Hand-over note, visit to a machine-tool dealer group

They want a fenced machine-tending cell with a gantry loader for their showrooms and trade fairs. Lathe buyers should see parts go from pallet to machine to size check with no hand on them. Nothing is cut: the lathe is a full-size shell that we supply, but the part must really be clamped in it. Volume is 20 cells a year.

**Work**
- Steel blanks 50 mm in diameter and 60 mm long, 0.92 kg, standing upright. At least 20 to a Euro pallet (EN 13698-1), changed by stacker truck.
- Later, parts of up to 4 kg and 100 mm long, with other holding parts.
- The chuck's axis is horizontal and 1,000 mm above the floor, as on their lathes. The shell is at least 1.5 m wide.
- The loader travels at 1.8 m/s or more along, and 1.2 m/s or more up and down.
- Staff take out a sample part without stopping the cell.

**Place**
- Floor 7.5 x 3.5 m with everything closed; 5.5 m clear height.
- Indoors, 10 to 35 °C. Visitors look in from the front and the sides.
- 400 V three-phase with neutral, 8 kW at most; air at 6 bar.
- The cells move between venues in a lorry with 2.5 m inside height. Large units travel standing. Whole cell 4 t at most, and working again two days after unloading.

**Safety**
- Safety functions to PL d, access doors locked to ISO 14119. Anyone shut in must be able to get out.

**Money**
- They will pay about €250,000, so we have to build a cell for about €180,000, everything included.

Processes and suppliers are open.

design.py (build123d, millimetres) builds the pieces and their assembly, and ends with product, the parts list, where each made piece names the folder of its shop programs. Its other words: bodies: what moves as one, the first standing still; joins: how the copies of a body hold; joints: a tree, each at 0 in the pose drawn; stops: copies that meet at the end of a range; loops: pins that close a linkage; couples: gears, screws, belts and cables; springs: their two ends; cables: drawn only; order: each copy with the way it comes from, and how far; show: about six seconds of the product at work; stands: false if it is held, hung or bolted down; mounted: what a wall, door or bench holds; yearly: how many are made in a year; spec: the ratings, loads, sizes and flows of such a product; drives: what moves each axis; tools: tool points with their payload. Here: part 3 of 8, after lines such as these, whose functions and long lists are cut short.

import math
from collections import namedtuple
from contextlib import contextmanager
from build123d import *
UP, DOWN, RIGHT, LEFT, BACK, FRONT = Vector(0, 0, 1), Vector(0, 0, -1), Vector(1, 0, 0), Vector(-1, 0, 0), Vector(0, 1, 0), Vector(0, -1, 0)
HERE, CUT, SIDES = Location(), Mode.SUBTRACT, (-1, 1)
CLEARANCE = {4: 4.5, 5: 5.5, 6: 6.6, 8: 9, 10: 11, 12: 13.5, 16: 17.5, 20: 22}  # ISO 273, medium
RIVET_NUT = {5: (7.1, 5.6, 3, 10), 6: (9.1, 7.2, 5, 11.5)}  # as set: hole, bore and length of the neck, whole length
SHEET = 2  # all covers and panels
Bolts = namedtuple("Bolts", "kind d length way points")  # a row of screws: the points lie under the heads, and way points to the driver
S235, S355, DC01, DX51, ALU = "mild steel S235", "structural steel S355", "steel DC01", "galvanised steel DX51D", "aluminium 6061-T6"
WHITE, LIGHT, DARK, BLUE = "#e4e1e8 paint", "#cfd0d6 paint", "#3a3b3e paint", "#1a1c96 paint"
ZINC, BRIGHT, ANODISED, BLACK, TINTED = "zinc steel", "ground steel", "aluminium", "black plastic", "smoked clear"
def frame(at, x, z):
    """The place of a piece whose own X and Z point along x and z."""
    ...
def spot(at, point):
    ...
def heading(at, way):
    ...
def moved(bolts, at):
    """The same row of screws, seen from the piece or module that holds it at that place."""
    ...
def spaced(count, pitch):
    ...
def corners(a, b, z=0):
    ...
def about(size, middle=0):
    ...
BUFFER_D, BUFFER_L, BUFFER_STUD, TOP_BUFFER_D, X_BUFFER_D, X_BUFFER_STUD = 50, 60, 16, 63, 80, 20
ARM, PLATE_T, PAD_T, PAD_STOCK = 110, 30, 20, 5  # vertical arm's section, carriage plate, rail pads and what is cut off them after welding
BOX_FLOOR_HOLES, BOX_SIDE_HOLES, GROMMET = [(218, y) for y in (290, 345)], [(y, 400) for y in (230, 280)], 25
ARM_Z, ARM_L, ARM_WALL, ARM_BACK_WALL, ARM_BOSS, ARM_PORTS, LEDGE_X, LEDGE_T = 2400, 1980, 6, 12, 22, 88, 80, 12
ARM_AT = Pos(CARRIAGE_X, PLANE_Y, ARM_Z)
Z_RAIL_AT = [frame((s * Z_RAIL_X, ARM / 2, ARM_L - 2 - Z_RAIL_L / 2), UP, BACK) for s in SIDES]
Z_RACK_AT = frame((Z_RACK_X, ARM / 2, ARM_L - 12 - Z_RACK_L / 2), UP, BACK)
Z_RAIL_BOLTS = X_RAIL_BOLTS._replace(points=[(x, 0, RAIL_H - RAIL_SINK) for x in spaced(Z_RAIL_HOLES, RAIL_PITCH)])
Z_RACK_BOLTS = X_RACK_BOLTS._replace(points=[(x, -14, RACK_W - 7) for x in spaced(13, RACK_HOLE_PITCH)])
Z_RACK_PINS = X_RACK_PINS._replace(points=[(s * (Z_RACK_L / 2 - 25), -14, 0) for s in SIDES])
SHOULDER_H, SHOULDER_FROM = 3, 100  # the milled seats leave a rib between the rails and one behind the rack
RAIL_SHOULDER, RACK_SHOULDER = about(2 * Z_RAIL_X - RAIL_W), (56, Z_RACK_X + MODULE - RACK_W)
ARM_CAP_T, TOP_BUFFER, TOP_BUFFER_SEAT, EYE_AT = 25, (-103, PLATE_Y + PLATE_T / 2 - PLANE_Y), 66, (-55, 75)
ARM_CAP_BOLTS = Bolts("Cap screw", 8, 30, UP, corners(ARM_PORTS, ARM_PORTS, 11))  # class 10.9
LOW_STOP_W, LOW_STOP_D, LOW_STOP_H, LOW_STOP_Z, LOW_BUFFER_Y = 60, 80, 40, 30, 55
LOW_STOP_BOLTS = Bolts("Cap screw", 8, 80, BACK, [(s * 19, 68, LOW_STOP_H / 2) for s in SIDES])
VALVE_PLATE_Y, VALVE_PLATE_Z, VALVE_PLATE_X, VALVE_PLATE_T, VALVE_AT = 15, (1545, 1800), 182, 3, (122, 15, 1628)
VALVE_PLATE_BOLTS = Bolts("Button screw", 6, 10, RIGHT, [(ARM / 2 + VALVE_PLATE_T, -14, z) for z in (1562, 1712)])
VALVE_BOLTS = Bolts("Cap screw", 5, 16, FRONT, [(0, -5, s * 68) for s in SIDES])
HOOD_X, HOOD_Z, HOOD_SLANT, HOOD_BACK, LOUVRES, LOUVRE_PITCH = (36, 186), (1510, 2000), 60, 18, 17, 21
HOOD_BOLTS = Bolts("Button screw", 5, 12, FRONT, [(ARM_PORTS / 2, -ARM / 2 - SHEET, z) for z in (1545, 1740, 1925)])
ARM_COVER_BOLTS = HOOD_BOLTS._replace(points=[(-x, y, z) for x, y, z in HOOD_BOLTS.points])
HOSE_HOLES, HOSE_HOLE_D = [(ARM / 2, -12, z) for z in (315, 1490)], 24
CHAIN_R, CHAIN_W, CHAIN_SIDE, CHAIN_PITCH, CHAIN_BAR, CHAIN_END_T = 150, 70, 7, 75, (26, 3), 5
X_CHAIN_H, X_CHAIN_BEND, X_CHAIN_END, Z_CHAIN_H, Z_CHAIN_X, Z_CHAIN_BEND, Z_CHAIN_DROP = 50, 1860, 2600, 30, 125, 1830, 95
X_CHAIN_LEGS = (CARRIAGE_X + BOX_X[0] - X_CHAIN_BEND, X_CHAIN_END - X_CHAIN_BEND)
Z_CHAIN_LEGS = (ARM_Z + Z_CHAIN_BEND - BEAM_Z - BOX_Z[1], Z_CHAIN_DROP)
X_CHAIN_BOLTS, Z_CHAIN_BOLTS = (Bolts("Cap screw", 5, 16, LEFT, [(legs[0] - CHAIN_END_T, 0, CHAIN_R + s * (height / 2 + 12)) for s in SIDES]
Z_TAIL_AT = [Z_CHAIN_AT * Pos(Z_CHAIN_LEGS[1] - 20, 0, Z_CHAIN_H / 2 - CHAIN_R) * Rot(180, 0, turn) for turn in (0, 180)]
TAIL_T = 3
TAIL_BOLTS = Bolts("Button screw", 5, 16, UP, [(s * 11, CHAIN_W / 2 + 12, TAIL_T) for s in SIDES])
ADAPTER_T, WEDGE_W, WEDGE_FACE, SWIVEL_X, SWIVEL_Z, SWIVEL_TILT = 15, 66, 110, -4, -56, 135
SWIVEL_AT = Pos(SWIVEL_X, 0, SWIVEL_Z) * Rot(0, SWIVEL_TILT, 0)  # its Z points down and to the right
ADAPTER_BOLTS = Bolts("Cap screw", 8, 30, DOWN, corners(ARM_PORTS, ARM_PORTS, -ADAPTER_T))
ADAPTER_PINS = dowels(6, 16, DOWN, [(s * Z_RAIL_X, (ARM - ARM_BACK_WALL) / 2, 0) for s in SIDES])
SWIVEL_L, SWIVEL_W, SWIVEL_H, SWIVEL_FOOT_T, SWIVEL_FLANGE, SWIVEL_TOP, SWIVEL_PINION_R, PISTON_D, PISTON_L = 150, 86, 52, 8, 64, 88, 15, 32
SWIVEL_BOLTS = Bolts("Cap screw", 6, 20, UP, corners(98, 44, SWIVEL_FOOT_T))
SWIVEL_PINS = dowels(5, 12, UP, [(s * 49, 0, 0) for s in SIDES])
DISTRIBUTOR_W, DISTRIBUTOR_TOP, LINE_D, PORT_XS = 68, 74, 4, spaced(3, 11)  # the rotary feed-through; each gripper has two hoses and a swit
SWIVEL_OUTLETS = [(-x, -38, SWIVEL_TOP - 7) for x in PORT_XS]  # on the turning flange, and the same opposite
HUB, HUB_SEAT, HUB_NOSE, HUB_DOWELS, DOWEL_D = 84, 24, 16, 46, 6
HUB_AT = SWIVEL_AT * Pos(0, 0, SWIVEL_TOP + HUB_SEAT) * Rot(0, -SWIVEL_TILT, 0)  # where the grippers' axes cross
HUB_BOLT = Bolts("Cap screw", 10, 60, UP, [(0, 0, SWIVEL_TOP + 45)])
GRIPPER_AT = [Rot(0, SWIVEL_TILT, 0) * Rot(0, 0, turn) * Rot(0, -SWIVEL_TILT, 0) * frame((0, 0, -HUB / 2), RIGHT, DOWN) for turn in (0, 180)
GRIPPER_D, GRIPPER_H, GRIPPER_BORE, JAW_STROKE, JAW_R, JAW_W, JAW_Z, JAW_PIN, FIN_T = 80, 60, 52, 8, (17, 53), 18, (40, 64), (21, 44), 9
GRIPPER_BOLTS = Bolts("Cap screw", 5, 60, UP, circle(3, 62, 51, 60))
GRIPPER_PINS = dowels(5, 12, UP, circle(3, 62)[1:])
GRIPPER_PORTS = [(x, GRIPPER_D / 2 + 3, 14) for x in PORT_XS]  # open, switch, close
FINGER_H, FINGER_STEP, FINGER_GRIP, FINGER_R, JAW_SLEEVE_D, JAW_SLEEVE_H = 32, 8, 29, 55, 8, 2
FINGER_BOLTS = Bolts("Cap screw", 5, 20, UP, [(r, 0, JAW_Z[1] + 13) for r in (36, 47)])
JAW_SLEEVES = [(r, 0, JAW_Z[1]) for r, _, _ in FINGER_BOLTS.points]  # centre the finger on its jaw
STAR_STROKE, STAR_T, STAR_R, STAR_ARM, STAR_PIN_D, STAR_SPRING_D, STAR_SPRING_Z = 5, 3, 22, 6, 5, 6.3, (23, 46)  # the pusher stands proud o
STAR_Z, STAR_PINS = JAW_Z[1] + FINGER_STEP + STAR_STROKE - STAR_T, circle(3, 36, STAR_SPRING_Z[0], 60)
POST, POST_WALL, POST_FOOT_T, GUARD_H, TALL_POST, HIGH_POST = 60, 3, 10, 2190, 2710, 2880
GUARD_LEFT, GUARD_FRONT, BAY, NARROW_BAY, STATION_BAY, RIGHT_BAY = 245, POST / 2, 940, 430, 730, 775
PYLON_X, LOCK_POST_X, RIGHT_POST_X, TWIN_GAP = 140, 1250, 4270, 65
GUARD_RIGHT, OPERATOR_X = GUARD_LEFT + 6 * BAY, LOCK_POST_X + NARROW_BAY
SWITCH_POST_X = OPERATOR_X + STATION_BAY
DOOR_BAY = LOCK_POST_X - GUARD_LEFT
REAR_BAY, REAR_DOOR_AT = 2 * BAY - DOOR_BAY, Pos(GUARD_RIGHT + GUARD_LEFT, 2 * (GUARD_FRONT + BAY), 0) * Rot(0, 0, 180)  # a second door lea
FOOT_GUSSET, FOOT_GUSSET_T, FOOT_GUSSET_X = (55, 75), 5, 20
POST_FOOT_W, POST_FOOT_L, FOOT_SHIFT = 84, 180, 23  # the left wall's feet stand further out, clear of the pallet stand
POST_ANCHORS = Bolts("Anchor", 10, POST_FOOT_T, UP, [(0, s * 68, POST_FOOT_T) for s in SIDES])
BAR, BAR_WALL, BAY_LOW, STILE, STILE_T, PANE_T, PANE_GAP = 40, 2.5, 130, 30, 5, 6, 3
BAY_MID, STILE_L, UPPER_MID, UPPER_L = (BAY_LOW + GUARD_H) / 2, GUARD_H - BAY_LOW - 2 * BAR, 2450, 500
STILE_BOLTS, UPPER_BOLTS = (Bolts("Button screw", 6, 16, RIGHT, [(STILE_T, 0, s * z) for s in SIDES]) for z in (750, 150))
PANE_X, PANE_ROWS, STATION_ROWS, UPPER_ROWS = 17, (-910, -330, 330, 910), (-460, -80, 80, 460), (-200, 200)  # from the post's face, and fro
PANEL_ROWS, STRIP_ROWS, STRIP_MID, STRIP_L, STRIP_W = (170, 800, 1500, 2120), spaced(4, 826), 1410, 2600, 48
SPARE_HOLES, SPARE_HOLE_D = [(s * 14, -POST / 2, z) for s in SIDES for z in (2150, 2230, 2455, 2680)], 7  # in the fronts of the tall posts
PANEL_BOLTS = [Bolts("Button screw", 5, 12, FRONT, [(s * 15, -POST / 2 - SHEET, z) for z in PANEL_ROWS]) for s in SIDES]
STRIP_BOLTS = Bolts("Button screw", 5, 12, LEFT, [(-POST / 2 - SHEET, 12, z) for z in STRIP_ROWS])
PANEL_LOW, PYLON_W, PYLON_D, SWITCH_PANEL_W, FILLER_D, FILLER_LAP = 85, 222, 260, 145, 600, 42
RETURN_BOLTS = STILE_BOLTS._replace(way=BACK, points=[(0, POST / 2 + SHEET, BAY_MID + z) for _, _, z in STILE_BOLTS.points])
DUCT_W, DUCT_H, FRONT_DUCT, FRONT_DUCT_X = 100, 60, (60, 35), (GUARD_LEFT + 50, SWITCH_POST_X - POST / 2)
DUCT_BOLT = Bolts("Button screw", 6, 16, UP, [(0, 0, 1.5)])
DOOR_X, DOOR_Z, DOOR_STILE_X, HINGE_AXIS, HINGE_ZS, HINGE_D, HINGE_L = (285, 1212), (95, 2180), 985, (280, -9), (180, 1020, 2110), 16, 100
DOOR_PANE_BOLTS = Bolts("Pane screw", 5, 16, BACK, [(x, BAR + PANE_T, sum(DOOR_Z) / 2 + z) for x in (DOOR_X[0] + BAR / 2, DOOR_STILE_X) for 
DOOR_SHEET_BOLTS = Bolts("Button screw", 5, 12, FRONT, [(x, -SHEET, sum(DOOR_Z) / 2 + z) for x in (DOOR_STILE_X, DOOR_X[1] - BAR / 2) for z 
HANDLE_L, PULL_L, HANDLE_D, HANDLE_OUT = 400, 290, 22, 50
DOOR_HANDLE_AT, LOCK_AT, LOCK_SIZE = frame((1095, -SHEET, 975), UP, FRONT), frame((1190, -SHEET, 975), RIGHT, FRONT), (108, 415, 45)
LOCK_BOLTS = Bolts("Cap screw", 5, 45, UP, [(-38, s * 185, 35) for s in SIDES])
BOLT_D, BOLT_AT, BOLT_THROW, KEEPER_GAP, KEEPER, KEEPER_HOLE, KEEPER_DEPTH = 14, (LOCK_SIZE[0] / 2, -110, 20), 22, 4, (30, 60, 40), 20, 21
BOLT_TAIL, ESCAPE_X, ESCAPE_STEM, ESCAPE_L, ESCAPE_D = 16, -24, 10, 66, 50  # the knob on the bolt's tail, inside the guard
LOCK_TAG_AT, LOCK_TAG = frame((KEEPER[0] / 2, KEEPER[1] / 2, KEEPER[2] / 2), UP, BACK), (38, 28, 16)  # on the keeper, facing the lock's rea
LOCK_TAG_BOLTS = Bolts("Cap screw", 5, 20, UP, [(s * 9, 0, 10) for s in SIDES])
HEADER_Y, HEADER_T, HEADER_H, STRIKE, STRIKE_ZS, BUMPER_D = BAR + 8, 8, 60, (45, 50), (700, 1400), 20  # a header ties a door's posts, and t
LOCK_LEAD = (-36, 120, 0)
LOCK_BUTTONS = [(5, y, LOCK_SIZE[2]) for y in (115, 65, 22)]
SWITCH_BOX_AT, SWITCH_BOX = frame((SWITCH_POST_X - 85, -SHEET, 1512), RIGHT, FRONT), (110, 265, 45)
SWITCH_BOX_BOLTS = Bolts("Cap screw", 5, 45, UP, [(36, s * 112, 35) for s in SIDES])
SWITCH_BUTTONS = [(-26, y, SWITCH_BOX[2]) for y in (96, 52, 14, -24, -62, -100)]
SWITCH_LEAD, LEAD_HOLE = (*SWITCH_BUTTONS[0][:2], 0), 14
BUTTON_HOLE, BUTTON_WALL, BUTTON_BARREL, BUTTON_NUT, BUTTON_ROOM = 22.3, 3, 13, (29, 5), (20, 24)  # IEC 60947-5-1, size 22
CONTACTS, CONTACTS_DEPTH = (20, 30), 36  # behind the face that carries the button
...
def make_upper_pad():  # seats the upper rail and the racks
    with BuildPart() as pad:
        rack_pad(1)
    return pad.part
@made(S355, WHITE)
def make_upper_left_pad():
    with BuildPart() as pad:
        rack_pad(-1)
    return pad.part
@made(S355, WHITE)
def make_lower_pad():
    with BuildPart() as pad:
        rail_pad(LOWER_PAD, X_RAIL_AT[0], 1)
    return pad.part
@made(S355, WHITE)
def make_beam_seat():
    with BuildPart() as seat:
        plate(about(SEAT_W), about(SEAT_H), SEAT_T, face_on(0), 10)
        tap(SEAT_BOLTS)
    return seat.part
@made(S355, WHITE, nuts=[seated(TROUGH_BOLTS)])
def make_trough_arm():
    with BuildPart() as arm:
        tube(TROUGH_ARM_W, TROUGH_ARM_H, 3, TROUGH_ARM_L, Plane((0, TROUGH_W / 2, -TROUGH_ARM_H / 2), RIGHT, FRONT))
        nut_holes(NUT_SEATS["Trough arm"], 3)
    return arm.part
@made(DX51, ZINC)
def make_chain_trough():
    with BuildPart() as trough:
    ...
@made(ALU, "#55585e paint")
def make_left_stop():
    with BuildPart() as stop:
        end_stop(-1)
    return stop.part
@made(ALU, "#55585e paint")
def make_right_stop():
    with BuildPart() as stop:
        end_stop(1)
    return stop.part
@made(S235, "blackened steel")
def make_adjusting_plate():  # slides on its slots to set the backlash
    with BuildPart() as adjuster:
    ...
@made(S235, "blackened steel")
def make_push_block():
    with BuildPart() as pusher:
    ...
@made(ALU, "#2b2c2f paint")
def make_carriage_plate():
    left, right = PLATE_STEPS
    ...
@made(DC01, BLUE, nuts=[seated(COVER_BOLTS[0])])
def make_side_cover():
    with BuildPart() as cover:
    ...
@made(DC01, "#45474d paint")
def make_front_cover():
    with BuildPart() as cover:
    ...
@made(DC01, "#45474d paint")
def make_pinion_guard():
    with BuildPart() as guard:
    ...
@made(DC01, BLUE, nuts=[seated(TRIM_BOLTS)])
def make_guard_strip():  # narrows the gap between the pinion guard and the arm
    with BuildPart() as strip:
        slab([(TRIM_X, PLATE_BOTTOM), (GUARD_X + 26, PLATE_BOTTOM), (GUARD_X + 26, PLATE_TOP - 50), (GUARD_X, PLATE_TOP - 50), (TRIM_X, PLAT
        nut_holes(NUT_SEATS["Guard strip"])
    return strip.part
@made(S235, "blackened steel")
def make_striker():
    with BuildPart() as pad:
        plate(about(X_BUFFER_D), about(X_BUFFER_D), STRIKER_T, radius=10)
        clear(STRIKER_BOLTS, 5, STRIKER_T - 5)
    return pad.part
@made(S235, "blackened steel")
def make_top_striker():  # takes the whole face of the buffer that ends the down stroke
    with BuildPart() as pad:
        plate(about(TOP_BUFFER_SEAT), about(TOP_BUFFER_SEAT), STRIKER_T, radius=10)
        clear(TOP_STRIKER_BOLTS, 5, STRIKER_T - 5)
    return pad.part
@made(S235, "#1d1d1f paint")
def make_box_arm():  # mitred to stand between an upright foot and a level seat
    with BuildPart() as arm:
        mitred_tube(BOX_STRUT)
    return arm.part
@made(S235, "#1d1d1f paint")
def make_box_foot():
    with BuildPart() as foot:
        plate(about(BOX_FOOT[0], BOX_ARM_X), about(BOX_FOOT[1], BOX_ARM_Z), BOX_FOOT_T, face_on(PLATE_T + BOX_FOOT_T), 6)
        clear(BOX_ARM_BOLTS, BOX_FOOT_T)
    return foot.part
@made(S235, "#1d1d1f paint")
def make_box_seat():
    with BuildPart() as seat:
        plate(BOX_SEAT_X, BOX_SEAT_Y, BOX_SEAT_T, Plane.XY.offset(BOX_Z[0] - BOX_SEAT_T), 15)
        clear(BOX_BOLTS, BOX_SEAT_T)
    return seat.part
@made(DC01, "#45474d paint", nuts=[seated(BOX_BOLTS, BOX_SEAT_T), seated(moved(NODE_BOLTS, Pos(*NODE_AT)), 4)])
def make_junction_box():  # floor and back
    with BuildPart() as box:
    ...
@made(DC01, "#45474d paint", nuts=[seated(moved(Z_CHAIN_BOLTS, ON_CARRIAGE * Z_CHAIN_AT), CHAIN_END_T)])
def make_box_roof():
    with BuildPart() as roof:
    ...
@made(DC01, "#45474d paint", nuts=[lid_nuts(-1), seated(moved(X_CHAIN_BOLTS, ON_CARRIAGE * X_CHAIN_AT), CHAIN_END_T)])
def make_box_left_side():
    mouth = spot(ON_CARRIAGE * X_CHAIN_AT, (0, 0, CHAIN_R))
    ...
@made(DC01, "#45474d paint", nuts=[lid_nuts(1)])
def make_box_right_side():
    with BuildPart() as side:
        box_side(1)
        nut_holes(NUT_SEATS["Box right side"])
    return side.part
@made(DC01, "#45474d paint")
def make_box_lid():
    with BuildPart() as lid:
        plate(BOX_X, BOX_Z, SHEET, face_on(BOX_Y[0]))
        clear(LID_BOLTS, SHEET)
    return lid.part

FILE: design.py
def energy_chain(height, legs, bolts):
    """Two bands of links with crossbars; the leg at +Z ends in a flange."""
    (long, short), inside, (bar_l, bar_t) = legs, CHAIN_W - 2 * CHAIN_SIDE, CHAIN_BAR
    with BuildSketch(face_on(CHAIN_W / 2)) as band:
        with BuildLine():
            Line((long, CHAIN_R), (0, CHAIN_R))
            ThreePointArc((0, CHAIN_R), (-CHAIN_R, 0), (0, -CHAIN_R))
            Line((0, -CHAIN_R), (short, -CHAIN_R))
        trace(line_width=height)
    for y in (0, CHAIN_SIDE - CHAIN_W):
        extrude(Pos(0, y, 0) * band.sketch, amount=CHAIN_SIDE, dir=FRONT)
    links = [Pos(x, 0, s * CHAIN_R) for s, leg in ((1, long), (-1, short)) for x in range(CHAIN_PITCH // 2, int(leg) - 20, CHAIN_PITCH)]
    links += [Rot(0, -a, 0) * Pos(0, 0, CHAIN_R) for a in range(15, 180, 30)]
    with Locations(*[at * Pos(0, 0, s * (height - bar_t - 3) / 2) for at in links for s in SIDES]):
        Box(bar_l, inside + 2, bar_t)
    with Locations(*[at * Pos(0, s * CHAIN_W / 2, 0) for at in links for s in SIDES]):
        Box(3, 3, height + 4, mode=CUT)  # the joints between the links
    block((long - CHAIN_END_T, long), about(CHAIN_W), about(height + 44, CHAIN_R))
    block((long - CHAIN_END_T, long), about(inside), about(height - 6, CHAIN_R), CUT)
    clear(bolts, CHAIN_END_T)

@bought("energy chain 50 x 70, R 150, 2.5 m, with flange bracket", BLACK, 3300, "pa6")
def make_x_chain():
    with BuildPart() as chain:
        energy_chain(X_CHAIN_H, X_CHAIN_LEGS, X_CHAIN_BOLTS)
    return chain.part


@bought("energy chain 30 x 70, R 150, 1.5 m, with flange bracket", BLACK, 1300, "pa6")
def make_z_chain():
    with BuildPart() as chain:
        energy_chain(Z_CHAIN_H, Z_CHAIN_LEGS, Z_CHAIN_BOLTS)
    return chain.part


@bought("end bracket for an energy chain, one side", BLACK, 12, "pa6")
def make_chain_bracket():
    y = CHAIN_W / 2 + 0.2
    with BuildPart() as bracket:
        block(about(40), (y, y + 19), (0, TAIL_T))
        block(about(40), (y, y + TAIL_T), (0, Z_CHAIN_H))
        clear(TAIL_BOLTS, TAIL_T)
    return bracket.part


# ================================================================ vertical arm
ARM_SEATS = [*[(x, (0, ARM_L)) for x in ((-ARM / 2, RAIL_SHOULDER[0]), (RAIL_SHOULDER[1], RACK_SHOULDER[0]), (RACK_SHOULDER[1], LEDGE_X))], (RAIL_SHOULDER, (0, SHOULDER_FROM))]


def arm_extrusion():
    a, wall, inner, back = ARM / 2, ARM / 2 - ARM_WALL, ARM / 2 - ARM_BOSS, ARM / 2 - ARM_BACK_WALL
    room = [(inner, -wall), (inner, -inner), (wall, -inner), (wall, inner), (inner, inner), (inner, back)]
    with BuildPart() as extrusion:
        slab([(-a, -a), (a, -a), (a, a - LEDGE_T), (LEDGE_X, a - LEDGE_T), (LEDGE_X, a + SHOULDER_H), (-a, a + SHOULDER_H)], ARM_L, radius=2)
        slab([*room, *[(-x, y) for x, y in room[::-1]]], ARM_L, radius=3, mode=CUT)
    return extrusion.part


@made("aluminium 6063-T6", "#d9d8dd paint")
def make_vertical_arm():  # the seats of rails and rack are milled in one set-up, and stay bare
    a = ARM / 2
    with BuildPart() as arm:
        add(arm_extrusion())
        for x, z in ARM_SEATS:
            block(x, (a, a + SHOULDER_H), z, CUT)
        for bolts in (*[moved(Z_RAIL_BOLTS, at) for at in Z_RAIL_AT], moved(Z_RACK_BOLTS, Z_RACK_AT), moved(ARM_CAP_BOLTS, Pos(0, 0, ARM_L)), ADAPTER_BOLTS,
                      moved(LOW_STOP_BOLTS, Pos(0, a, LOW_STOP_Z)), VALVE_PLATE_BOLTS, HOOD_BOLTS, ARM_COVER_BOLTS):
            tap(bolts)
        ream(moved(Z_RACK_PINS, Z_RACK_AT), -1, LEDGE_T)
        ream(ADAPTER_PINS, -1)
        drill(HOSE_HOLE_D, HOSE_HOLES, LEFT, ARM_WALL + 1)
    return arm.part


@made(ALU, ANODISED)
def make_arm_cap():  # carries the buffer that ends the down stroke
    a, (x, y), r = ARM / 2, TOP_BUFFER, TOP_BUFFER_SEAT / 2
    with BuildPart() as cap:
        slab([(-a, -a), (a, -a), (a, a), (-25, a), (-25, 90), (x + r, 90), (x + r, y + r), (x - r, y + r), (x - r, y - 40)], ARM_CAP_T, radius=7)
        clear(ARM_CAP_BOLTS, 11, ARM_CAP_T - 11)
        drill(10, [(*TOP_BUFFER, 0), (*EYE_AT, 0)], UP, ARM_CAP_T)
    return cap.part


@bought("lifting eye bolt DIN 580 M10", ZINC, 110, threads=thread(10, (0, 0, 0), DOWN, 17, True))
def make_eye_bolt():
    with BuildPart() as eye:
        turned([(0, -17), (5, -17), (5, 0), (12.5, 0), (11, 8), (0, 8)])
        with Locations(Pos(0, 0, 26) * Rot(90, 0, 0)):
            Torus(17.5, 5)
    return eye.part


@made(ALU, ANODISED)
def make_lower_stop():  # carries the buffer that ends the up stroke
    with BuildPart() as stop:
        plate(about(LOW_STOP_W), (0, LOW_STOP_H), LOW_STOP_D, face_on(LOW_STOP_D))
        clear(LOW_STOP_BOLTS, LOW_STOP_D, 12)
        drill(10, [(0, LOW_BUFFER_Y, LOW_STOP_H)], DOWN, BUFFER_STUD + 6)
    return stop.part


@made(DC01, ZINC, nuts=[seated(moved(VALVE_BOLTS, Pos(*VALVE_AT)), 5), *[seated(moved(TAIL_BOLTS, ARM_AT.inverse() * at), TAIL_T) for at in Z_TAIL_AT]])
def make_valve_plate():
    y, (low, high) = VALVE_PLATE_Y + VALVE_PLATE_T, VALVE_PLATE_Z
    with BuildPart() as carrier:
        fold([(VALVE_PLATE_X, y), (ARM / 2, y), (ARM / 2, -30)], high - low, Plane.XY.offset(low), VALVE_PLATE_T)
        clear(VALVE_PLATE_BOLTS, VALVE_PLATE_T)
        nut_holes(NUT_SEATS["Valve plate"], VALVE_PLATE_T)
    return carrier.part


@bought("valve terminal 24 V with fieldbus: four 5/2 valves, pressure switch, 8 sensor inputs", "grey plastic", 900, "aluminium")
def make_valve_terminal():
    with BuildPart() as valves:
        block(about(40), (-5, 0), about(150))
        block(about(90), (-30, -5), about(118))
        with Locations(*[(0, -42, z) for z in spaced(5, 22)]):
            Box(84, 24, 18)
        clear(VALVE_BOLTS, 5)
    return valves.part


@made(DC01, "#45474d paint")
def make_valve_hood():
    (left, right), (low, high), y = HOOD_X, HOOD_Z, -ARM / 2
    with BuildPart() as hood:
        fold([(left, y - SHEET), (right, y - SHEET), (right, HOOD_BACK)], high - low - HOOD_SLANT, Plane.XY.offset(low + HOOD_SLANT))
        slab([(left, low), (left + 25, low), (right - 15, low + HOOD_SLANT), (left, low + HOOD_SLANT)], SHEET, face_on(y))
        with BuildSketch(face_on(y)):
            with Locations(*[((left + right) / 2 + 12, z + (low + high) / 2 + 15) for z in spaced(LOUVRES, LOUVRE_PITCH)]):
                SlotOverall(95, 7, rotation=28)
        extrude(amount=SHEET, mode=CUT)
        clear(HOOD_BOLTS, SHEET)
    return hood.part


@made(DC01, LIGHT)
def make_arm_cover():  # carries the hood's face on across the arm
    with BuildPart() as cover:
        plate((-ARM / 2, HOOD_X[0] - 1), HOOD_Z, SHEET, face_on(-ARM / 2))
        clear(ARM_COVER_BOLTS, SHEET)
    return cover.part


# ================================================================ head
SWIVEL = "pneumatic swivel actuator 180 deg, twin cylinder with rack and pinion, 6 bar, 13 N m, with end stops, shock absorbers, two switches and rotary feed-through for four air lines and six signals"
GRIPPER = ("pneumatic three-jaw gripper size 80, a double-acting cylinder with wedge piston, 8 mm a jaw, 1000 N at 6 bar and 350 N more from its holding spring, "
           "with check valve that keeps the pressure, centring sleeves, position switch and seats for a pusher star of 18 N")
SWIVEL_STROKE = math.pi * SWIVEL_PINION_R
PISTON_X, PISTON_Z = SWIVEL_PINION_R + 9, SWIVEL_H / 2


@made(ALU, ANODISED)
def make_head_adapter():
    reach = WEDGE_FACE / 2 * math.sqrt(0.5)
    with BuildPart() as adapter:
        plate(about(ARM), about(ARM), ADAPTER_T, Plane.XY.offset(-ADAPTER_T))
        slab([(-ARM / 2, -ADAPTER_T), (-ARM / 2, SWIVEL_Z - reach), (SWIVEL_X - reach, SWIVEL_Z - reach), (SWIVEL_X + reach, SWIVEL_Z + reach), (SWIVEL_X + reach, -ADAPTER_T)], WEDGE_W, face_on(WEDGE_W / 2))
        clear(ADAPTER_BOLTS, ADAPTER_T)
        ream(ADAPTER_PINS, 1, ADAPTER_T)
        tap(moved(SWIVEL_BOLTS, SWIVEL_AT))
        ream(moved(SWIVEL_PINS, SWIVEL_AT), -1)
    return adapter.part


@bought(SWIVEL, ANODISED, 1850, "aluminium")
def make_swivel_housing():
    with BuildPart() as housing:
        plate(about(SWIVEL_W), about(SWIVEL_L), SWIVEL_H, radius=5)
        plate(about(WEDGE_FACE - 2), about(WEDGE_W), SWIVEL_FOOT_T)
        boss(14, [(s * PISTON_X, -SWIVEL_L / 2, PISTON_Z) for s in SIDES], FRONT, 18)  # stop screws with shock absorbers
        drill(PISTON_D + 0.1, [(s * PISTON_X, 6 - SWIVEL_L / 2, PISTON_Z) for s in SIDES], BACK, SWIVEL_L - 12)
        disc(2 * SWIVEL_PINION_R + 1, 4, SWIVEL_H, CUT)
        disc(42, SWIVEL_H - 9, SWIVEL_H, CUT)
        plate(about(DISTRIBUTOR_W), (-SWIVEL_L / 2, DISTRIBUTOR_W / 2), DISTRIBUTOR_TOP - SWIVEL_H, Plane.XY.offset(SWIVEL_H))
        disc(2 * SWIVEL_PINION_R + 0.1, SWIVEL_H, DISTRIBUTOR_TOP, CUT)
        clear(SWIVEL_BOLTS, SWIVEL_FOOT_T)
        ream(SWIVEL_PINS, 1, SWIVEL_FOOT_T)
    return housing.part


@bought(SWIVEL, BRIGHT, 60, "bearing steel")
def make_swivel_bearing():
    with BuildPart() as bearing:
        disc(42, SWIVEL_H - 9, SWIVEL_H)
        disc(2 * SWIVEL_PINION_R + 0.1, SWIVEL_H - 9, SWIVEL_H, CUT)
    return bearing.part


@bought(SWIVEL, BRIGHT, 650, threads=tapped(HUB_BOLT, 45))
def make_swivel_pinion():
    with BuildPart() as pinion:
        disc(2 * SWIVEL_PINION_R, 4.5, DISTRIBUTOR_TOP + 1)
        disc(SWIVEL_FLANGE, DISTRIBUTOR_TOP + 0.5, SWIVEL_TOP)
        boss(8, SWIVEL_OUTLETS, BACK, -2 * SWIVEL_OUTLETS[0][1])  # push-in fittings and sockets, on both sides
        boss(DOWEL_D - 0.03, [(0, s * HUB_DOWELS / 2, SWIVEL_TOP) for s in SIDES], UP, 7)
        tap(HUB_BOLT)
    return pinion.part


@bought(SWIVEL, BRIGHT, 220)
def make_swivel_piston():  # its flat is the rack
    with BuildPart() as piston:
        boss(PISTON_D, [(0, -PISTON_L / 2, 0)], BACK, PISTON_L)
        block((-PISTON_D, SWIVEL_PINION_R + 0.1 - PISTON_X), about(PISTON_L - 16), about(PISTON_D), CUT)
    return piston.part


ON_HUB = HUB_AT.inverse() * SWIVEL_AT


@made(ALU, ANODISED)
def make_gripper_hub():
    a, seat = HUB / 2, HUB - HUB_SEAT * math.sqrt(2)
    with BuildPart() as hub:
        slab([(-a, -a), (a - HUB_NOSE, -a), (a, HUB_NOSE - a), (a, a), (seat - a, a), (-a, a - seat)], HUB, face_on(a))
        clear(moved(HUB_BOLT, ON_HUB), 45, 40)
        drill(DOWEL_D, [spot(ON_HUB, (0, s * HUB_DOWELS / 2, SWIVEL_TOP)) for s in SIDES], heading(ON_HUB, UP), 10)
        for at in GRIPPER_AT:
            tap(moved(GRIPPER_BOLTS, at))
            ream(moved(GRIPPER_PINS, at), -1)
    return hub.part


def port_block(ports):
    """A flat for push-in fittings and a socket, on a round body of the gripper's size."""
    _, y, z = ports[0]
    block(about(34), (GRIPPER_D / 2 - 5, y), about(14, z))


@bought(GRIPPER, "#9b9a96 paint", 620, "aluminium")
def make_gripper_body():
    with BuildPart() as body:
        turned([(0, 0), (GRIPPER_D / 2, 0), (GRIPPER_D / 2, GRIPPER_H - 3), (GRIPPER_D / 2 - 3, GRIPPER_H), (0, GRIPPER_H)])
        port_block(GRIPPER_PORTS)
        disc(GRIPPER_BORE, 5, 13 + JAW_STROKE, CUT)
        disc(14.1, 5, GRIPPER_H - 2, CUT)
        with PolarLocations(0, 3):
            with Locations((14, 0, 44)):
                Box(28, FIN_T + 0.4, 28, mode=CUT)  # room for the wedge
            with Locations((28, 0, (JAW_Z[0] + GRIPPER_H) / 2)):
                Box(40, JAW_W + 0.1, GRIPPER_H - JAW_Z[0] + 0.1, mode=CUT)
            with Locations((32, 0, 47)):
                Box(32, JAW_W + 6.1, 6.1, mode=CUT)  # T-slot
        clear(GRIPPER_BOLTS, 51, 9)
        ream(GRIPPER_PINS, 1)
        drill(STAR_SPRING_D + 0.3, STAR_PINS, UP, STAR_SPRING_Z[1] + 2 - STAR_SPRING_Z[0])
        drill(STAR_PIN_D + 0.1, STAR_PINS, UP, GRIPPER_H)
    return body.part


def wedge(x, z, thickness, pin, pin_d, stroke):
    """Three fins on a piston, whose slanted slots draw the jaws in."""
    for turn in (0, 120, 240):
        side = Plane(Rot(0, 0, turn) * Location(face_on(thickness / 2)))
        plate(x, z, thickness, side, 0)
        with BuildSketch(side) as slot:
            with Locations((pin[0] - stroke / 2, pin[1] + stroke / 2)):
                SlotCenterToCenter(stroke * math.sqrt(2), pin_d + 0.1, rotation=-45)
        extrude(slot.sketch, amount=thickness, mode=CUT)


@bought(GRIPPER, BRIGHT, 190)
def make_gripper_piston():
    with BuildPart() as piston:
        disc(GRIPPER_BORE - 0.1, 5 + JAW_STROKE, 13 + JAW_STROKE)
        disc(14, 20, 56)
        wedge((0, 27), (39, 57), FIN_T, JAW_PIN, 6, JAW_STROKE)
    return piston.part


@bought(GRIPPER, BRIGHT, 95, threads=tapped(FINGER_BOLTS, 13))
def make_gripper_jaw():
    with BuildPart() as jaw:
        block(JAW_R, about(JAW_W), JAW_Z)
        block((JAW_R[0] + 8, JAW_R[1]), about(JAW_W + 6), about(6, 47))
        block((JAW_R[0], 28), about(FIN_T + 0.4), (JAW_Z[0], 58), CUT)
        block((JAW_R[0], 36), about(FIN_T + 0.4), (JAW_Z[0], 50), CUT)
        boss(6, [(JAW_PIN[0], -JAW_W / 2, JAW_PIN[1])], BACK, JAW_W)
        boss(JAW_SLEEVE_D - 0.03, JAW_SLEEVES, UP, JAW_SLEEVE_H)
        tap(FINGER_BOLTS, 2)
        drill(CLEARANCE[FINGER_BOLTS.d], JAW_SLEEVES, UP, JAW_SLEEVE_H)
    return jaw.part


@bought(GRIPPER, BRIGHT, 25)
def make_pusher_star():  # seats the blank against the chuck when the fingers open
    with BuildPart() as star:
        disc(16, STAR_Z, STAR_Z + STAR_T)
        with PolarLocations(STAR_R / 2, 3, 60), Locations((0, 0, STAR_Z + STAR_T / 2)):
            Box(STAR_R, STAR_ARM, STAR_T)
        heads = [(x, y, STAR_SPRING_Z[1]) for x, y, _ in STAR_PINS]
        boss(STAR_PIN_D, heads, UP, STAR_Z - STAR_SPRING_Z[1])
        boss(STAR_SPRING_D, heads, UP, 2)
    return star.part


@bought(GRIPPER, BRIGHT, 0.4, "spring steel")
def make_pusher_spring():  # wire 0.5, 11 coils, 38 long when free: 4.4 N as fitted, 5.9 N pressed in
    with BuildPart() as spring:
        disc(STAR_SPRING_D, 0, STAR_SPRING_Z[1] - STAR_SPRING_Z[0])
        disc(STAR_SPRING_D - 1, 0, STAR_SPRING_Z[1] - STAR_SPRING_Z[0], CUT)
    return spring.part


@made("alloy steel 42CrMo4", "blackened steel")
def make_finger():  # tempered as sold, about 30 HRC
    with BuildPart() as finger:
        plate((JAW_R[0], FINGER_R), about(JAW_W), FINGER_H, Plane.XY.offset(JAW_Z[1]), 1.5)
        boss(2 * FINGER_GRIP, [(0, 0, JAW_Z[1] + FINGER_STEP)], UP, FINGER_H, CUT)  # the blank seats on this step
        clear(FINGER_BOLTS, 13, FINGER_H)
        drill(JAW_SLEEVE_D, JAW_SLEEVES, UP, JAW_SLEEVE_H + 1)
    return finger.part


# ================================================================ guard
def post(height):
    tube(POST, POST, POST_WALL, height - POST_FOOT_T, Plane.XY.offset(POST_FOOT_T))
    rows = [BAY_MID + z for _, _, z in STILE_BOLTS.points]
    drill(RIVET_NUT[STILE_BOLTS.d][0], [(0, -POST / 2, z) for z in rows], BACK, POST)
    if height > GUARD_H:
        rows += [UPPER_MID + z for _, _, z in UPPER_BOLTS.points]
        drill(RIVET_NUT[STRIP_BOLTS.d][0], [(x, y, STRIP_MID + z) for x, y, z in STRIP_BOLTS.points], RIGHT, POST + SHEET)
        drill(SPARE_HOLE_D, SPARE_HOLES, BACK, POST_WALL)
    drill(RIVET_NUT[STILE_BOLTS.d][0], [(-POST / 2, 0, z) for z in rows], RIGHT, POST)


@made(S235, DARK)
def make_guard_post():
    with BuildPart() as upright:
        post(GUARD_H)
    return upright.part


@made(S235, DARK, nuts=[seated(row) for row in PANEL_BOLTS])
def make_panel_post():  # also takes a sheet panel on its front
    with BuildPart() as upright:
        post(GUARD_H)
        nut_holes(NUT_SEATS["Panel post"], POST_WALL)
    return upright.part


@made(S235, DARK)
def make_tall_post():
    with BuildPart() as upright:
        post(TALL_POST)
    return upright.part


@made(S235, DARK)
def make_high_post():
    with BuildPart() as upright:
        post(HIGH_POST)
    return upright.part


@made(S235, DARK)
def make_post_foot():
    with BuildPart() as foot:
        plate(about(POST_FOOT_W), about(POST_FOOT_L), POST_FOOT_T, radius=20)
        clear(POST_ANCHORS, POST_FOOT_T)
    return foot.part


@made(S235, DARK)
def make_twin_foot():
    with BuildPart() as foot:
        plate(about(POST_FOOT_W + TWIN_GAP), about(POST_FOOT_L), POST_FOOT_T, radius=20)
        clear(POST_ANCHORS, POST_FOOT_T)
    return foot.part


@made(S235, DARK)
def make_foot_gusset():
    out, up = FOOT_GUSSET
    with BuildPart() as gusset:
        slab([(0, 8), (8, 0), (out, 0), (out, 8), (8, up), (0, up)], FOOT_GUSSET_T, Plane.YZ.offset(-FOOT_GUSSET_T / 2))
    return gusset.part


def post_plug():
    inside = POST - 2 * POST_WALL + 0.06  # its ribs are 0.6 larger than the bore before they fold
    plate(about(inside), about(inside), 16, Plane.XY.offset(-16), POST_WALL)
    plate(about(inside - 5), about(inside - 5), 16, Plane.XY.offset(-16), 1, CUT)


@bought("ribbed tube plug 60 x 60 x 3", BLACK, 22, "LDPE")
def make_post_cap():
    with BuildPart() as cap:
        post_plug()
        plate(about(POST), about(POST), 5, radius=6)
    return cap.part


@bought("corner piece for a cable duct 100 x 60, with post plug", BLACK, 70, "pa6")
def make_duct_corner():  # open toward +X and +Y
    with BuildPart() as corner:
        post_plug()
        block(about(DUCT_W), about(DUCT_W), (0, DUCT_H))
        block((2 - DUCT_W / 2, DUCT_W), (2 - DUCT_W / 2, DUCT_W), (2, DUCT_H), CUT)
    return corner.part


def duct(length, width, height, bolts_x):
    block(about(length), about(width), (0, height))
    block(about(length), about(width - 3), (1.5, height - 1.5), CUT)
    block(about(length), about(width - 24), (1.5, height), CUT)
    clear(DUCT_BOLT._replace(points=[(x, 0, 1.5) for x in bolts_x]), 1.5)


@bought("galvanised cable duct 100 x 60, cut to 2720", ZINC, 7600)
def make_long_duct():
    with BuildPart() as channel:
        duct(3 * BAY - DUCT_W, DUCT_W, DUCT_H, spaced(3, BAY))
    return channel.part


REAR_DUCT_BOLTS = [DOOR_BAY + REAR_BAY / 2 - 1.5 * BAY, BAY]


@bought("galvanised cable duct 100 x 60, cut to 2720, drilled for the wall with the door", ZINC, 7600)
def make_rear_duct():
    with BuildPart() as channel:
        duct(3 * BAY - DUCT_W, DUCT_W, DUCT_H, REAR_DUCT_BOLTS)
    return channel.part


@bought("galvanised cable duct 100 x 60, cut to 1780", ZINC, 5000)
def make_side_duct():
    with BuildPart() as channel:
        duct(2 * BAY - DUCT_W, DUCT_W, DUCT_H, spaced(2, BAY))
    return channel.part


@bought("galvanised cable duct 100 x 60, cut to 840", ZINC, 2350)
def make_short_duct():
    with BuildPart() as channel:
        duct(BAY - DUCT_W, DUCT_W, DUCT_H, [0])
    return channel.part


FRONT_DUCT_BOLTS = [x - sum(FRONT_DUCT_X) / 2 for x in (LOCK_POST_X + NARROW_BAY / 2, OPERATOR_X + STATION_BAY / 2)]


@bought("galvanised cable duct 60 x 35, cut to 2085", ZINC, 3600)
def make_front_duct():
    with BuildPart() as channel:
        duct(FRONT_DUCT_X[1] - FRONT_DUCT_X[0], *FRONT_DUCT, FRONT_DUCT_BOLTS)
    return channel.part


RAIL_NUT = DUCT_BOLT._replace(points=[(0, 0, BAR / 2)])


def bay_rail(span):
    tube(BAR, BAR, BAR_WALL, span - POST, Plane.YZ.offset((POST - span) / 2))
    nut_holes([RAIL_NUT], BAR_WALL)


@made(S235, DARK)
def make_bay_rail():
    with BuildPart() as rail:
        bay_rail(BAY)
    return rail.part


@made(S235, DARK)
def make_narrow_rail():
    with BuildPart() as rail:
        bay_rail(NARROW_BAY)
    return rail.part


@made(S235, DARK)
def make_station_rail():
    with BuildPart() as rail:
        bay_rail(STATION_BAY)
    return rail.part

@made(S235, DARK)
def make_right_rail():
    with BuildPart() as rail:
        bay_rail(RIGHT_BAY)
    return rail.part


@made(S235, DARK)
def make_rear_rail():
    with BuildPart() as rail:
        bay_rail(REAR_BAY)
    return rail.part


def stile(length, bolts, rows):
    """An angle: one leg is bolted to the post, the other carries the pane."""
    y = -BAR / 2
    slab([(0, y), (STILE, y), (STILE, y + STILE_T), (STILE_T, y + STILE_T), (STILE_T, y + STILE), (0, y + STILE)], length, Plane.XY.offset(-length / 2))
    clear(bolts, STILE_T)
    drill(5, [(PANE_X, y, z) for z in rows], BACK, STILE_T)


@made(S235, DARK)
def make_bay_stile():
    with BuildPart() as angle:
        stile(STILE_L, STILE_BOLTS, PANE_ROWS)
    return angle.part


@made(S235, DARK)
def make_station_stile():
    with BuildPart() as angle:
        stile(STILE_L, STILE_BOLTS, PANE_ROWS + STATION_ROWS)
    return angle.part


@made(S235, DARK)
def make_upper_stile():
    with BuildPart() as angle:
        stile(UPPER_L, UPPER_BOLTS, UPPER_ROWS)
    return angle.part


def pane_bolts(span, rows, thickness=PANE_T):
    """From the middle of the bay's outer face."""
    return Bolts("Pane screw" if thickness == PANE_T else "Button screw", 5, thickness + 6, FRONT, [(s * ((span - POST) / 2 - PANE_X), -thickness, z) for s in SIDES for z in rows])


def pane(span, heights, rows, thickness=PANE_T):
    plate(about(span - POST - 2 * PANE_GAP), heights, thickness, face_on(0))
    clear(pane_bolts(span, rows, thickness), thickness, d=7 if thickness == PANE_T else None)  # polycarbonate needs room to grow


FULL_PANE = about(GUARD_H - BAY_LOW - 20)
OVER_DRAWER, UNDER_DRAWER, AT_DRAWER = (STATION_ROWS[2], PANE_ROWS[3]), (PANE_ROWS[0], STATION_ROWS[0]), (PANE_ROWS[1], STATION_ROWS[1])


@made("PC", TINTED)
def make_bay_pane():
    with BuildPart() as sheet:
        pane(BAY, FULL_PANE, PANE_ROWS)
    return sheet.part


@made("PC", TINTED)
def make_narrow_pane():
    with BuildPart() as sheet:
        pane(NARROW_BAY, FULL_PANE, PANE_ROWS)
    return sheet.part


@made("PC", TINTED)
def make_right_pane():
    with BuildPart() as sheet:
        pane(RIGHT_BAY, FULL_PANE, PANE_ROWS)
    return sheet.part


@made("PC", TINTED)
def make_rear_pane():
    with BuildPart() as sheet:
        pane(REAR_BAY, FULL_PANE, PANE_ROWS)
    return sheet.part


@made("PC", TINTED)
def make_upper_pane():
    with BuildPart() as sheet:
        pane(RIGHT_BAY, about(UPPER_L), UPPER_ROWS)
    return sheet.part


ON_STATION_PANE = Pos(OPERATOR_X + STATION_BAY / 2, GUARD_FRONT - BAR / 2, BAY_MID).inverse()


@made("PC", TINTED)
def make_station_pane():
    with BuildPart() as sheet:
        pane(STATION_BAY, (DRAWER_PANEL_Z[1] + 2 - BAY_MID, FULL_PANE[1]), OVER_DRAWER)
        drill(LEAD_HOLE, [spot(ON_STATION_PANE * SWITCH_BOX_AT, SWITCH_LEAD)], BACK, 2 * PANE_T)  # the button box's lead
        drill(LEAD_HOLE, [spot(ON_STATION_PANE * SWITCH_BOX_AT, (x, y, 0)) for x, y, _ in SWITCH_BOX_BOLTS.points], BACK, 2 * PANE_T)  # room for its nuts
    return sheet.part


@made("PC", TINTED)
def make_low_pane():
    with BuildPart() as sheet:
        pane(STATION_BAY, (FULL_PANE[0], DRAWER_PANEL_Z[0] - 2 - BAY_MID), UNDER_DRAWER)
    return sheet.part


@made(DC01, DARK)
def make_drawer_panel():
    width, low, high = DRAWER_MOUTH
    with BuildPart() as panel:
        pane(STATION_BAY, [z - BAY_MID for z in DRAWER_PANEL_Z], AT_DRAWER, SHEET)
        plate(about(width, DRAWER_AT.position.X - OPERATOR_X - STATION_BAY / 2), (low - BAY_MID, high - BAY_MID), SHEET, face_on(0), 5, CUT)
    return panel.part


@made(DC01, WHITE)
def make_corner_panel():
    y = -POST / 2 - SHEET
    with BuildPart() as panel:
        fold([(-PYLON_X, y + PYLON_D), (-PYLON_X, y), (PYLON_W - PYLON_X, y)], GUARD_H - PANEL_LOW, Plane.XY.offset(PANEL_LOW))
        clear(PANEL_BOLTS[1], SHEET)
    return panel.part


ON_SWITCH_POST = Pos(SWITCH_POST_X, GUARD_FRONT, 0).inverse()


@made(DC01, DARK, nuts=[seated(moved(SWITCH_BOX_BOLTS, ON_SWITCH_POST * SWITCH_BOX_AT), 35)])
def make_switch_panel():
    with BuildPart() as panel:
        plate((-SWITCH_PANEL_W, -1), (PANEL_LOW, GUARD_H), SHEET, face_on(-POST / 2))
        clear(PANEL_BOLTS[0], SHEET)
        nut_holes(NUT_SEATS["Switch panel"])
        drill(LEAD_HOLE, [spot(ON_SWITCH_POST * SWITCH_BOX_AT, SWITCH_LEAD)], BACK, SHEET)
    return panel.part


@made(DC01, WHITE)
def make_filler_panel():  # closes the gap beside the machine
    x, y, wall = POST / 2 + 2 * SHEET, -POST / 2 - SHEET, MACHINE_AT.position.X - SWITCH_POST_X
    with BuildPart() as panel:
        fold([(1, y), (x, y), (x, y + FILLER_D), (wall, y + FILLER_D), (wall, y + FILLER_D + FILLER_LAP)], GUARD_H - PANEL_LOW - 10, Plane.XY.offset(PANEL_LOW + 10))  # 10 shorter than its neighbour
        clear(PANEL_BOLTS[1], SHEET)
        for row in (FLANK_BOLTS[0], WING_BOLTS):
            clear(moved(row, ON_SWITCH_POST * MACHINE_AT), SHEET)
    return panel.part


@made(DC01, WHITE)
def make_return_panel():  # closes the gap on the machine's right
    x, y = MACHINE_AT.position.X + MACHINE_W + SHEET - RIGHT_POST_X, POST / 2 + SHEET
    with BuildPart() as panel:
        fold([(POST / 2 - 5, y), (x, y), (x, FILLER_D + FILLER_LAP - y)], GUARD_H - PANEL_LOW, Plane.XY.offset(PANEL_LOW))
        clear(RETURN_BOLTS, SHEET)
        clear(moved(FLANK_BOLTS[1], Pos(RIGHT_POST_X, GUARD_FRONT, 0).inverse() * MACHINE_AT), SHEET)
    return panel.part


@made(DC01, WHITE)
def make_edge_strip():
    with BuildPart() as strip:
        fold([(-POST / 2 - STRIP_W, -POST / 2), (-POST / 2, -POST / 2), (-POST / 2, POST / 2 - 4)], STRIP_L, Plane.XY.offset(-STRIP_L / 2))
        clear(STRIP_BOLTS, SHEET)
    return strip.part


# ================================================================ guard door
DOOR_NUTS = [seated(row._replace(points=[(0, y, z) for x, y, z in row.points if x == DOOR_STILE_X]), grip) for row, grip in ((DOOR_PANE_BOLTS, PANE_T), (DOOR_SHEET_BOLTS, SHEET))]


def door_upright():
    tube(BAR, BAR, BAR_WALL, DOOR_Z[1] - DOOR_Z[0], Plane((0, BAR / 2, DOOR_Z[0])))
    nut_holes(DOOR_NUTS, BAR_WALL)


@made(S235, DARK)
def make_door_stile():
    with BuildPart() as upright:
        door_upright()
    return upright.part


DOOR_STILES = (DOOR_X[0] + BAR / 2, DOOR_STILE_X, DOOR_X[1] - BAR / 2)


@made(S235, DARK)
def make_door_rail():
    with BuildPart() as rail:
        tube(BAR, BAR, BAR_WALL, DOOR_STILES[1] - DOOR_STILES[0] - BAR, Plane.YZ)
    return rail.part


@made(S235, DARK)
def make_lock_rail():
    with BuildPart() as rail:
        tube(BAR, BAR, BAR_WALL, DOOR_STILES[2] - DOOR_STILES[1] - BAR, Plane.YZ)
    return rail.part


@made("PC", TINTED)
def make_door_pane():
    with BuildPart() as sheet:
        plate((DOOR_X[0] + PANE_GAP, DOOR_STILE_X + BAR / 2), (DOOR_Z[0] + 10, DOOR_Z[1] - 10), PANE_T, face_on(BAR + PANE_T))
        clear(DOOR_PANE_BOLTS, PANE_T, d=7)
    return sheet.part


def handle_bolts(length, grip=SHEET):
    return Bolts("Button screw", 6, 12, DOWN, [(s * length / 2, 0, -grip) for s in SIDES])


def escape_slot(plane, depth):
    """The way of the escape knob's stem."""
    with BuildSketch(plane) as slot:
        with Locations((ESCAPE_X - BOLT_THROW / 2, BOLT_AT[1])):
            SlotCenterToCenter(BOLT_THROW, ESCAPE_STEM + 2)
    extrude(slot.sketch, amount=depth, mode=CUT)


@made(DC01, DARK, nuts=[seated(moved(LOCK_BOLTS, LOCK_AT), 35)])
def make_door_sheet():
    with BuildPart() as sheet:
        plate((DOOR_STILE_X - BAR / 2, DOOR_X[1]), DOOR_Z, SHEET, face_on(0))
        clear(DOOR_SHEET_BOLTS, SHEET)
        clear(moved(handle_bolts(HANDLE_L), DOOR_HANDLE_AT), SHEET)
        nut_holes(NUT_SEATS["Door sheet"])
        drill(LEAD_HOLE, [spot(LOCK_AT, LOCK_LEAD)], BACK, SHEET)
        escape_slot(Plane(LOCK_AT).offset(-SHEET), SHEET)
    return sheet.part


@made(S235, DARK)
def make_door_header():
    with BuildPart() as header:
        block((GUARD_LEFT + POST / 2, LOCK_POST_X - POST / 2), (HEADER_Y, HEADER_Y + HEADER_T), (GUARD_H - HEADER_H, GUARD_H))
    return header.part


STRIKE_AT = [frame((DOOR_STILES[2], HEADER_Y, z), RIGHT, FRONT) for z in STRIKE_ZS]


@made(S235, DARK)
def make_door_strike():
    post_face = LOCK_POST_X - POST / 2 - DOOR_STILES[2]
    with BuildPart() as strike:
        block((post_face - STRIKE[0], post_face), about(STRIKE[1]), (-HEADER_T, 0))
        disc(6, -HEADER_T, 0, CUT)
    return strike.part


@bought("rubber bumper 20 x 8 with stud M6", "black rubber", 7, "rubber", threads=thread(6, (0, 0, 0), DOWN, HEADER_T, True))
def make_door_bumper():
    with BuildPart() as bumper:
        disc(6, -HEADER_T, 0)
        disc(BUMPER_D, 0, HEADER_Y - BAR)
    return bumper.part


def handle(length):
    boss(HANDLE_D - 4, [(s * length / 2, 0, 0) for s in SIDES], UP, HANDLE_OUT)
    boss(HANDLE_D, [(-length / 2 - 14, 0, HANDLE_OUT)], RIGHT, length + 28)
    tap(handle_bolts(length))


@bought("tubular handle 22 x 400, tapped M6", ANODISED, 260, "aluminium", threads=tapped(handle_bolts(HANDLE_L), SHEET))
def make_handle():
    with BuildPart() as bar:
        handle(HANDLE_L)
    return bar.part


@bought("tubular handle 22 x 290, tapped M6", ANODISED, 200, "aluminium", threads=tapped(handle_bolts(PULL_L), SHEET))
def make_drawer_handle():
    with BuildPart() as bar:
        handle(PULL_L)
    return bar.part


HINGE = "weld-on lift-off hinge 16 x 100, 90 kg a pair"


@bought(HINGE, ZINC, 110)
def make_hinge_pin():
    with BuildPart() as half:
        disc(HINGE_D, -HINGE_L / 2, 0)
        disc(9, 0, 30)
        block((-30, 0), (4, -HINGE_AXIS[1]), (-HINGE_L / 2, -1))
    return half.part


@bought(HINGE, ZINC, 95)
def make_hinge_socket():
    with BuildPart() as half:
        disc(HINGE_D, 0, HINGE_L / 2)
        block((0, 30), (4, -HINGE_AXIS[1]), (1, HINGE_L / 2))
        disc(9.1, 0, 32, CUT)
    return half.part


def behind(buttons, less=0):
    """The room that a row of buttons takes behind its panel, in X and Y."""
    return [(min(p[k] for p in buttons) - reach + less, max(p[k] for p in buttons) + reach - less) for k, reach in enumerate(BUTTON_ROOM)]


def button_box(size, bolts, buttons, radius=6):
    """A housing on Z = 0 with counterbored fixing holes; behind its buttons it is hollow, and open at the back."""
    plate(about(size[0]), about(size[1]), size[2], radius=radius)
    clear(bolts, bolts.points[0][2], size[2])
    if buttons:
        plate(*behind(buttons), size[2] - BUTTON_WALL, mode=CUT)
        drill(BUTTON_HOLE, buttons, DOWN, BUTTON_WALL)


# The solenoid lets the bolt out, and the lock reports 'shut and locked', only while its reader sees the tag on the post
GUARD_LOCK = "guard lock 24 V to ISO 14119, two channels, with coded RFID reader, spring-locked bolt drawn by a solenoid, escape knob and button module"
ESCAPE_AT = Pos(ESCAPE_X, BOLT_AT[1], BOLT_AT[2] - BOLT_TAIL / 2)


@bought(GUARD_LOCK, "#55585e paint", 2100, "pa6")
def make_door_lock():
    with BuildPart() as lock:
        button_box(LOCK_SIZE, LOCK_BOLTS, LOCK_BUTTONS)
        drill(BOLT_D + 0.2, [BOLT_AT], LEFT, 28)
        drill(22.2, [Vector(BOLT_AT) + LEFT * 28], LEFT, BOLT_THROW + 6)
        block((ESCAPE_X - 6 - BOLT_THROW, 0), about(BOLT_TAIL + 0.2, BOLT_AT[1]), about(BOLT_TAIL + 0.2, BOLT_AT[2]), CUT)
        escape_slot(Plane.XY, BOLT_AT[2])
    return lock.part


@bought(GUARD_LOCK, BRIGHT, 170, threads=thread(8, ESCAPE_AT.position, UP, BOLT_TAIL))
def make_lock_bolt():
    with BuildPart() as bolt:
        boss(BOLT_D, [Vector(BOLT_AT) + LEFT * 28], RIGHT, 28 + BOLT_THROW)
        boss(22, [Vector(BOLT_AT) + LEFT * 28], LEFT, 6)
        block((ESCAPE_X - 6, 0), about(BOLT_TAIL, BOLT_AT[1]), about(BOLT_TAIL, BOLT_AT[2]))
        boss(BOLT_D, [Vector(BOLT_AT) + LEFT * 28], LEFT, 28)
        drill(8, [ESCAPE_AT.position], UP, BOLT_TAIL)
    return bolt.part


@bought("escape knob for the guard lock, red, stem with M8", "red plastic", 70, "pa6", threads=thread(8, (0, 0, 0), UP, BOLT_TAIL - 2, True))
def make_escape_knob():  # slid aside from within, it draws the bolt without power, which stops the cell
    r, stem = ESCAPE_D / 2, ESCAPE_STEM / 2
    with BuildPart() as knob:
        turned([(0, BOLT_TAIL - 2), (4, BOLT_TAIL - 2), (4, 0), (stem, 0), (stem, -ESCAPE_L), (12, -ESCAPE_L), (r, -ESCAPE_L - 14), (r, -ESCAPE_L - 22), (r - 6, -ESCAPE_L - 28), (0, -ESCAPE_L - 28)])
    return knob.part


@bought("coded RFID tag for the guard lock, with one-way covers for its screws", "#5a2c2c plastic", 25, "pa6")
def make_lock_tag():
    with BuildPart() as tag:
        button_box(LOCK_TAG, LOCK_TAG_BOLTS, [], 3)
    return tag.part


KEEPER_AT = LOCK_AT * Pos(BOLT_AT[0] + KEEPER_GAP, BOLT_AT[1], -SHEET)


@made(S235, DARK)
def make_lock_keeper():
    with BuildPart() as keeper:
        block((0, KEEPER[0]), about(KEEPER[1]), (0, KEEPER[2]))
        drill(KEEPER_HOLE, [(0, 0, BOLT_AT[2] + SHEET)], RIGHT, KEEPER_DEPTH)  # blind, so that nothing reaches the bolt
        tap(moved(LOCK_TAG_BOLTS, LOCK_TAG_AT))
    return keeper.part


@bought("button box with six holes 22 mm", BLACK, 520, "pa6")
def make_switch_box():
    with BuildPart() as box:
        button_box(SWITCH_BOX, SWITCH_BOX_BOLTS, SWITCH_BUTTONS)
    return box.part


STOP_BUTTON = "mushroom emergency stop 22 mm, latching, 24 V, with ring nut and a clip-on block of two opening contacts"
PUSH_BUTTON = "lit push button 22 mm, 24 V, with ring nut and a clip-on block of one closing contact"
BARREL_THREAD, RING_THREAD = thread(22, (0, 0, 0), DOWN, BUTTON_BARREL, True), thread(22, (0, 0, -BUTTON_WALL), DOWN, BUTTON_NUT[1])
CLIP_R, CLIP_BARB, CLIP_CATCH, CLIP_END = 6, 0.5, -6, -3  # the barrel's bore, and the groove into which the contact block snaps
BARREL = [(0, CLIP_END), (CLIP_R + CLIP_BARB, CLIP_END), (CLIP_R + CLIP_BARB, CLIP_CATCH), (CLIP_R, CLIP_CATCH), (CLIP_R, -BUTTON_BARREL), (11, -BUTTON_BARREL), (11, 0), (15, 0)]


@bought(STOP_BUTTON, "red plastic", 45, "pa6", threads=BARREL_THREAD)
def make_stop_button():
    with BuildPart() as button:
        turned([*BARREL, (15, 11), (10, 11), (10, 18), (20, 20), (20, 30), (14, 36), (0, 37)])
    return button.part


def push_button():
    turned([*BARREL, (14, 9), (11.5, 9), (11.5, 11), (0, 11)])


@bought(PUSH_BUTTON, "white plastic", 14, "pa6", threads=BARREL_THREAD)
def make_white_button():
    with BuildPart() as button:
        push_button()
    return button.part


@bought(PUSH_BUTTON, "#19d36b plastic", 14, "pa6", threads=BARREL_THREAD)
def make_green_button():
    with BuildPart() as button:
        push_button()
    return button.part


def ring_nut():
    (d, height), top = BUTTON_NUT, -BUTTON_WALL
    disc(d, top - height, top)
    disc(22, top - height, top, CUT)
    with PolarLocations(d / 2, 4), Locations((0, 0, top - height)):
        Box(3, 4, 6, mode=CUT)  # for the ring spanner


@bought(STOP_BUTTON, BLACK, 2, "pa6", threads=RING_THREAD)
def make_stop_nut():
    with BuildPart() as nut:
        ring_nut()
    return nut.part


@bought(PUSH_BUTTON, BLACK, 2, "pa6", threads=RING_THREAD)
def make_button_nut():
    with BuildPart() as nut:
        ring_nut()
    return nut.part


def contact_block():
    block(about(CONTACTS[0]), about(CONTACTS[1]), (-CONTACTS_DEPTH, -BUTTON_BARREL))
    r, catch, tip = CLIP_R - 0.05, CLIP_CATCH + 0.05, CLIP_END - 0.2
    turned([(r - 1, -BUTTON_BARREL), (r, -BUTTON_BARREL), (r, catch), (r + CLIP_BARB, catch), (r - 0.3, tip), (r - 1, tip)])  # four barbed fingers
    for x, y in ((about(3), about(14)), (about(14), about(3))):
        block(x, y, (-BUTTON_BARREL, 0), CUT)
    drill(5.5, corners(10, 20, -CONTACTS_DEPTH), UP, 4)  # the terminals' screws


@bought(STOP_BUTTON, "#3f4246 plastic", 22, "pa6")
def make_stop_contacts():
    with BuildPart() as contacts:
        contact_block()
    return contacts.part


@bought(PUSH_BUTTON, "#3f4246 plastic", 20, "pa6")
def make_button_contacts():
    with BuildPart() as contacts:
        contact_block()
    return contacts.part


# ================================================================ operator column
@made(DC01, BLUE, nuts=[seated(row) for row in OPERATOR_BOLTS])
def make_operator_back():
    x = OPERATOR_W / 2 - SHEET
    with BuildPart() as back:
        fold([(x, -55), (x, 0), (-x, 0), (-x, -55)], OPERATOR_Z[1] - OPERATOR_Z[0] - 20, Plane.XY.offset(OPERATOR_Z[0] + 10))
        for row in PANEL_BOLTS:
            clear(moved(row, Pos(0, POST / 2, 0)), SHEET)
        nut_holes(NUT_SEATS["Operator back"])
    return back.part


@made(DC01, BLUE, nuts=[seated(moved(TOUCH_BOLTS, TOUCH_AT), 25), seated(moved(SIDE_LAMP_BOLTS, SIDE_LAMP_AT), 6)])
def make_operator_front():
    x = OPERATOR_W / 2
    with BuildPart() as front:
        fold([(-x, -5), (-x, -OPERATOR_D), (x, -OPERATOR_D), (x, -5)], OPERATOR_Z[1] - OPERATOR_Z[0], Plane.XY.offset(OPERATOR_Z[0]))
        for row in OPERATOR_BOLTS:
            clear(row, SHEET)
        nut_holes(NUT_SEATS["Operator front"])
        drill(GROMMET, [TOUCH_AT.position], BACK, SHEET)  # cable way
        drill(LEAD_HOLE, [spot(SIDE_LAMP_AT, SIDE_LAMP_LEAD)], LEFT, SHEET)
        plate(*behind(KEYPAD_BUTTONS, 4), SHEET, Plane(KEYPAD_AT).offset(-CONSOLE_D - SHEET), 5, CUT)  # window for the buttons' leads
    return front.part
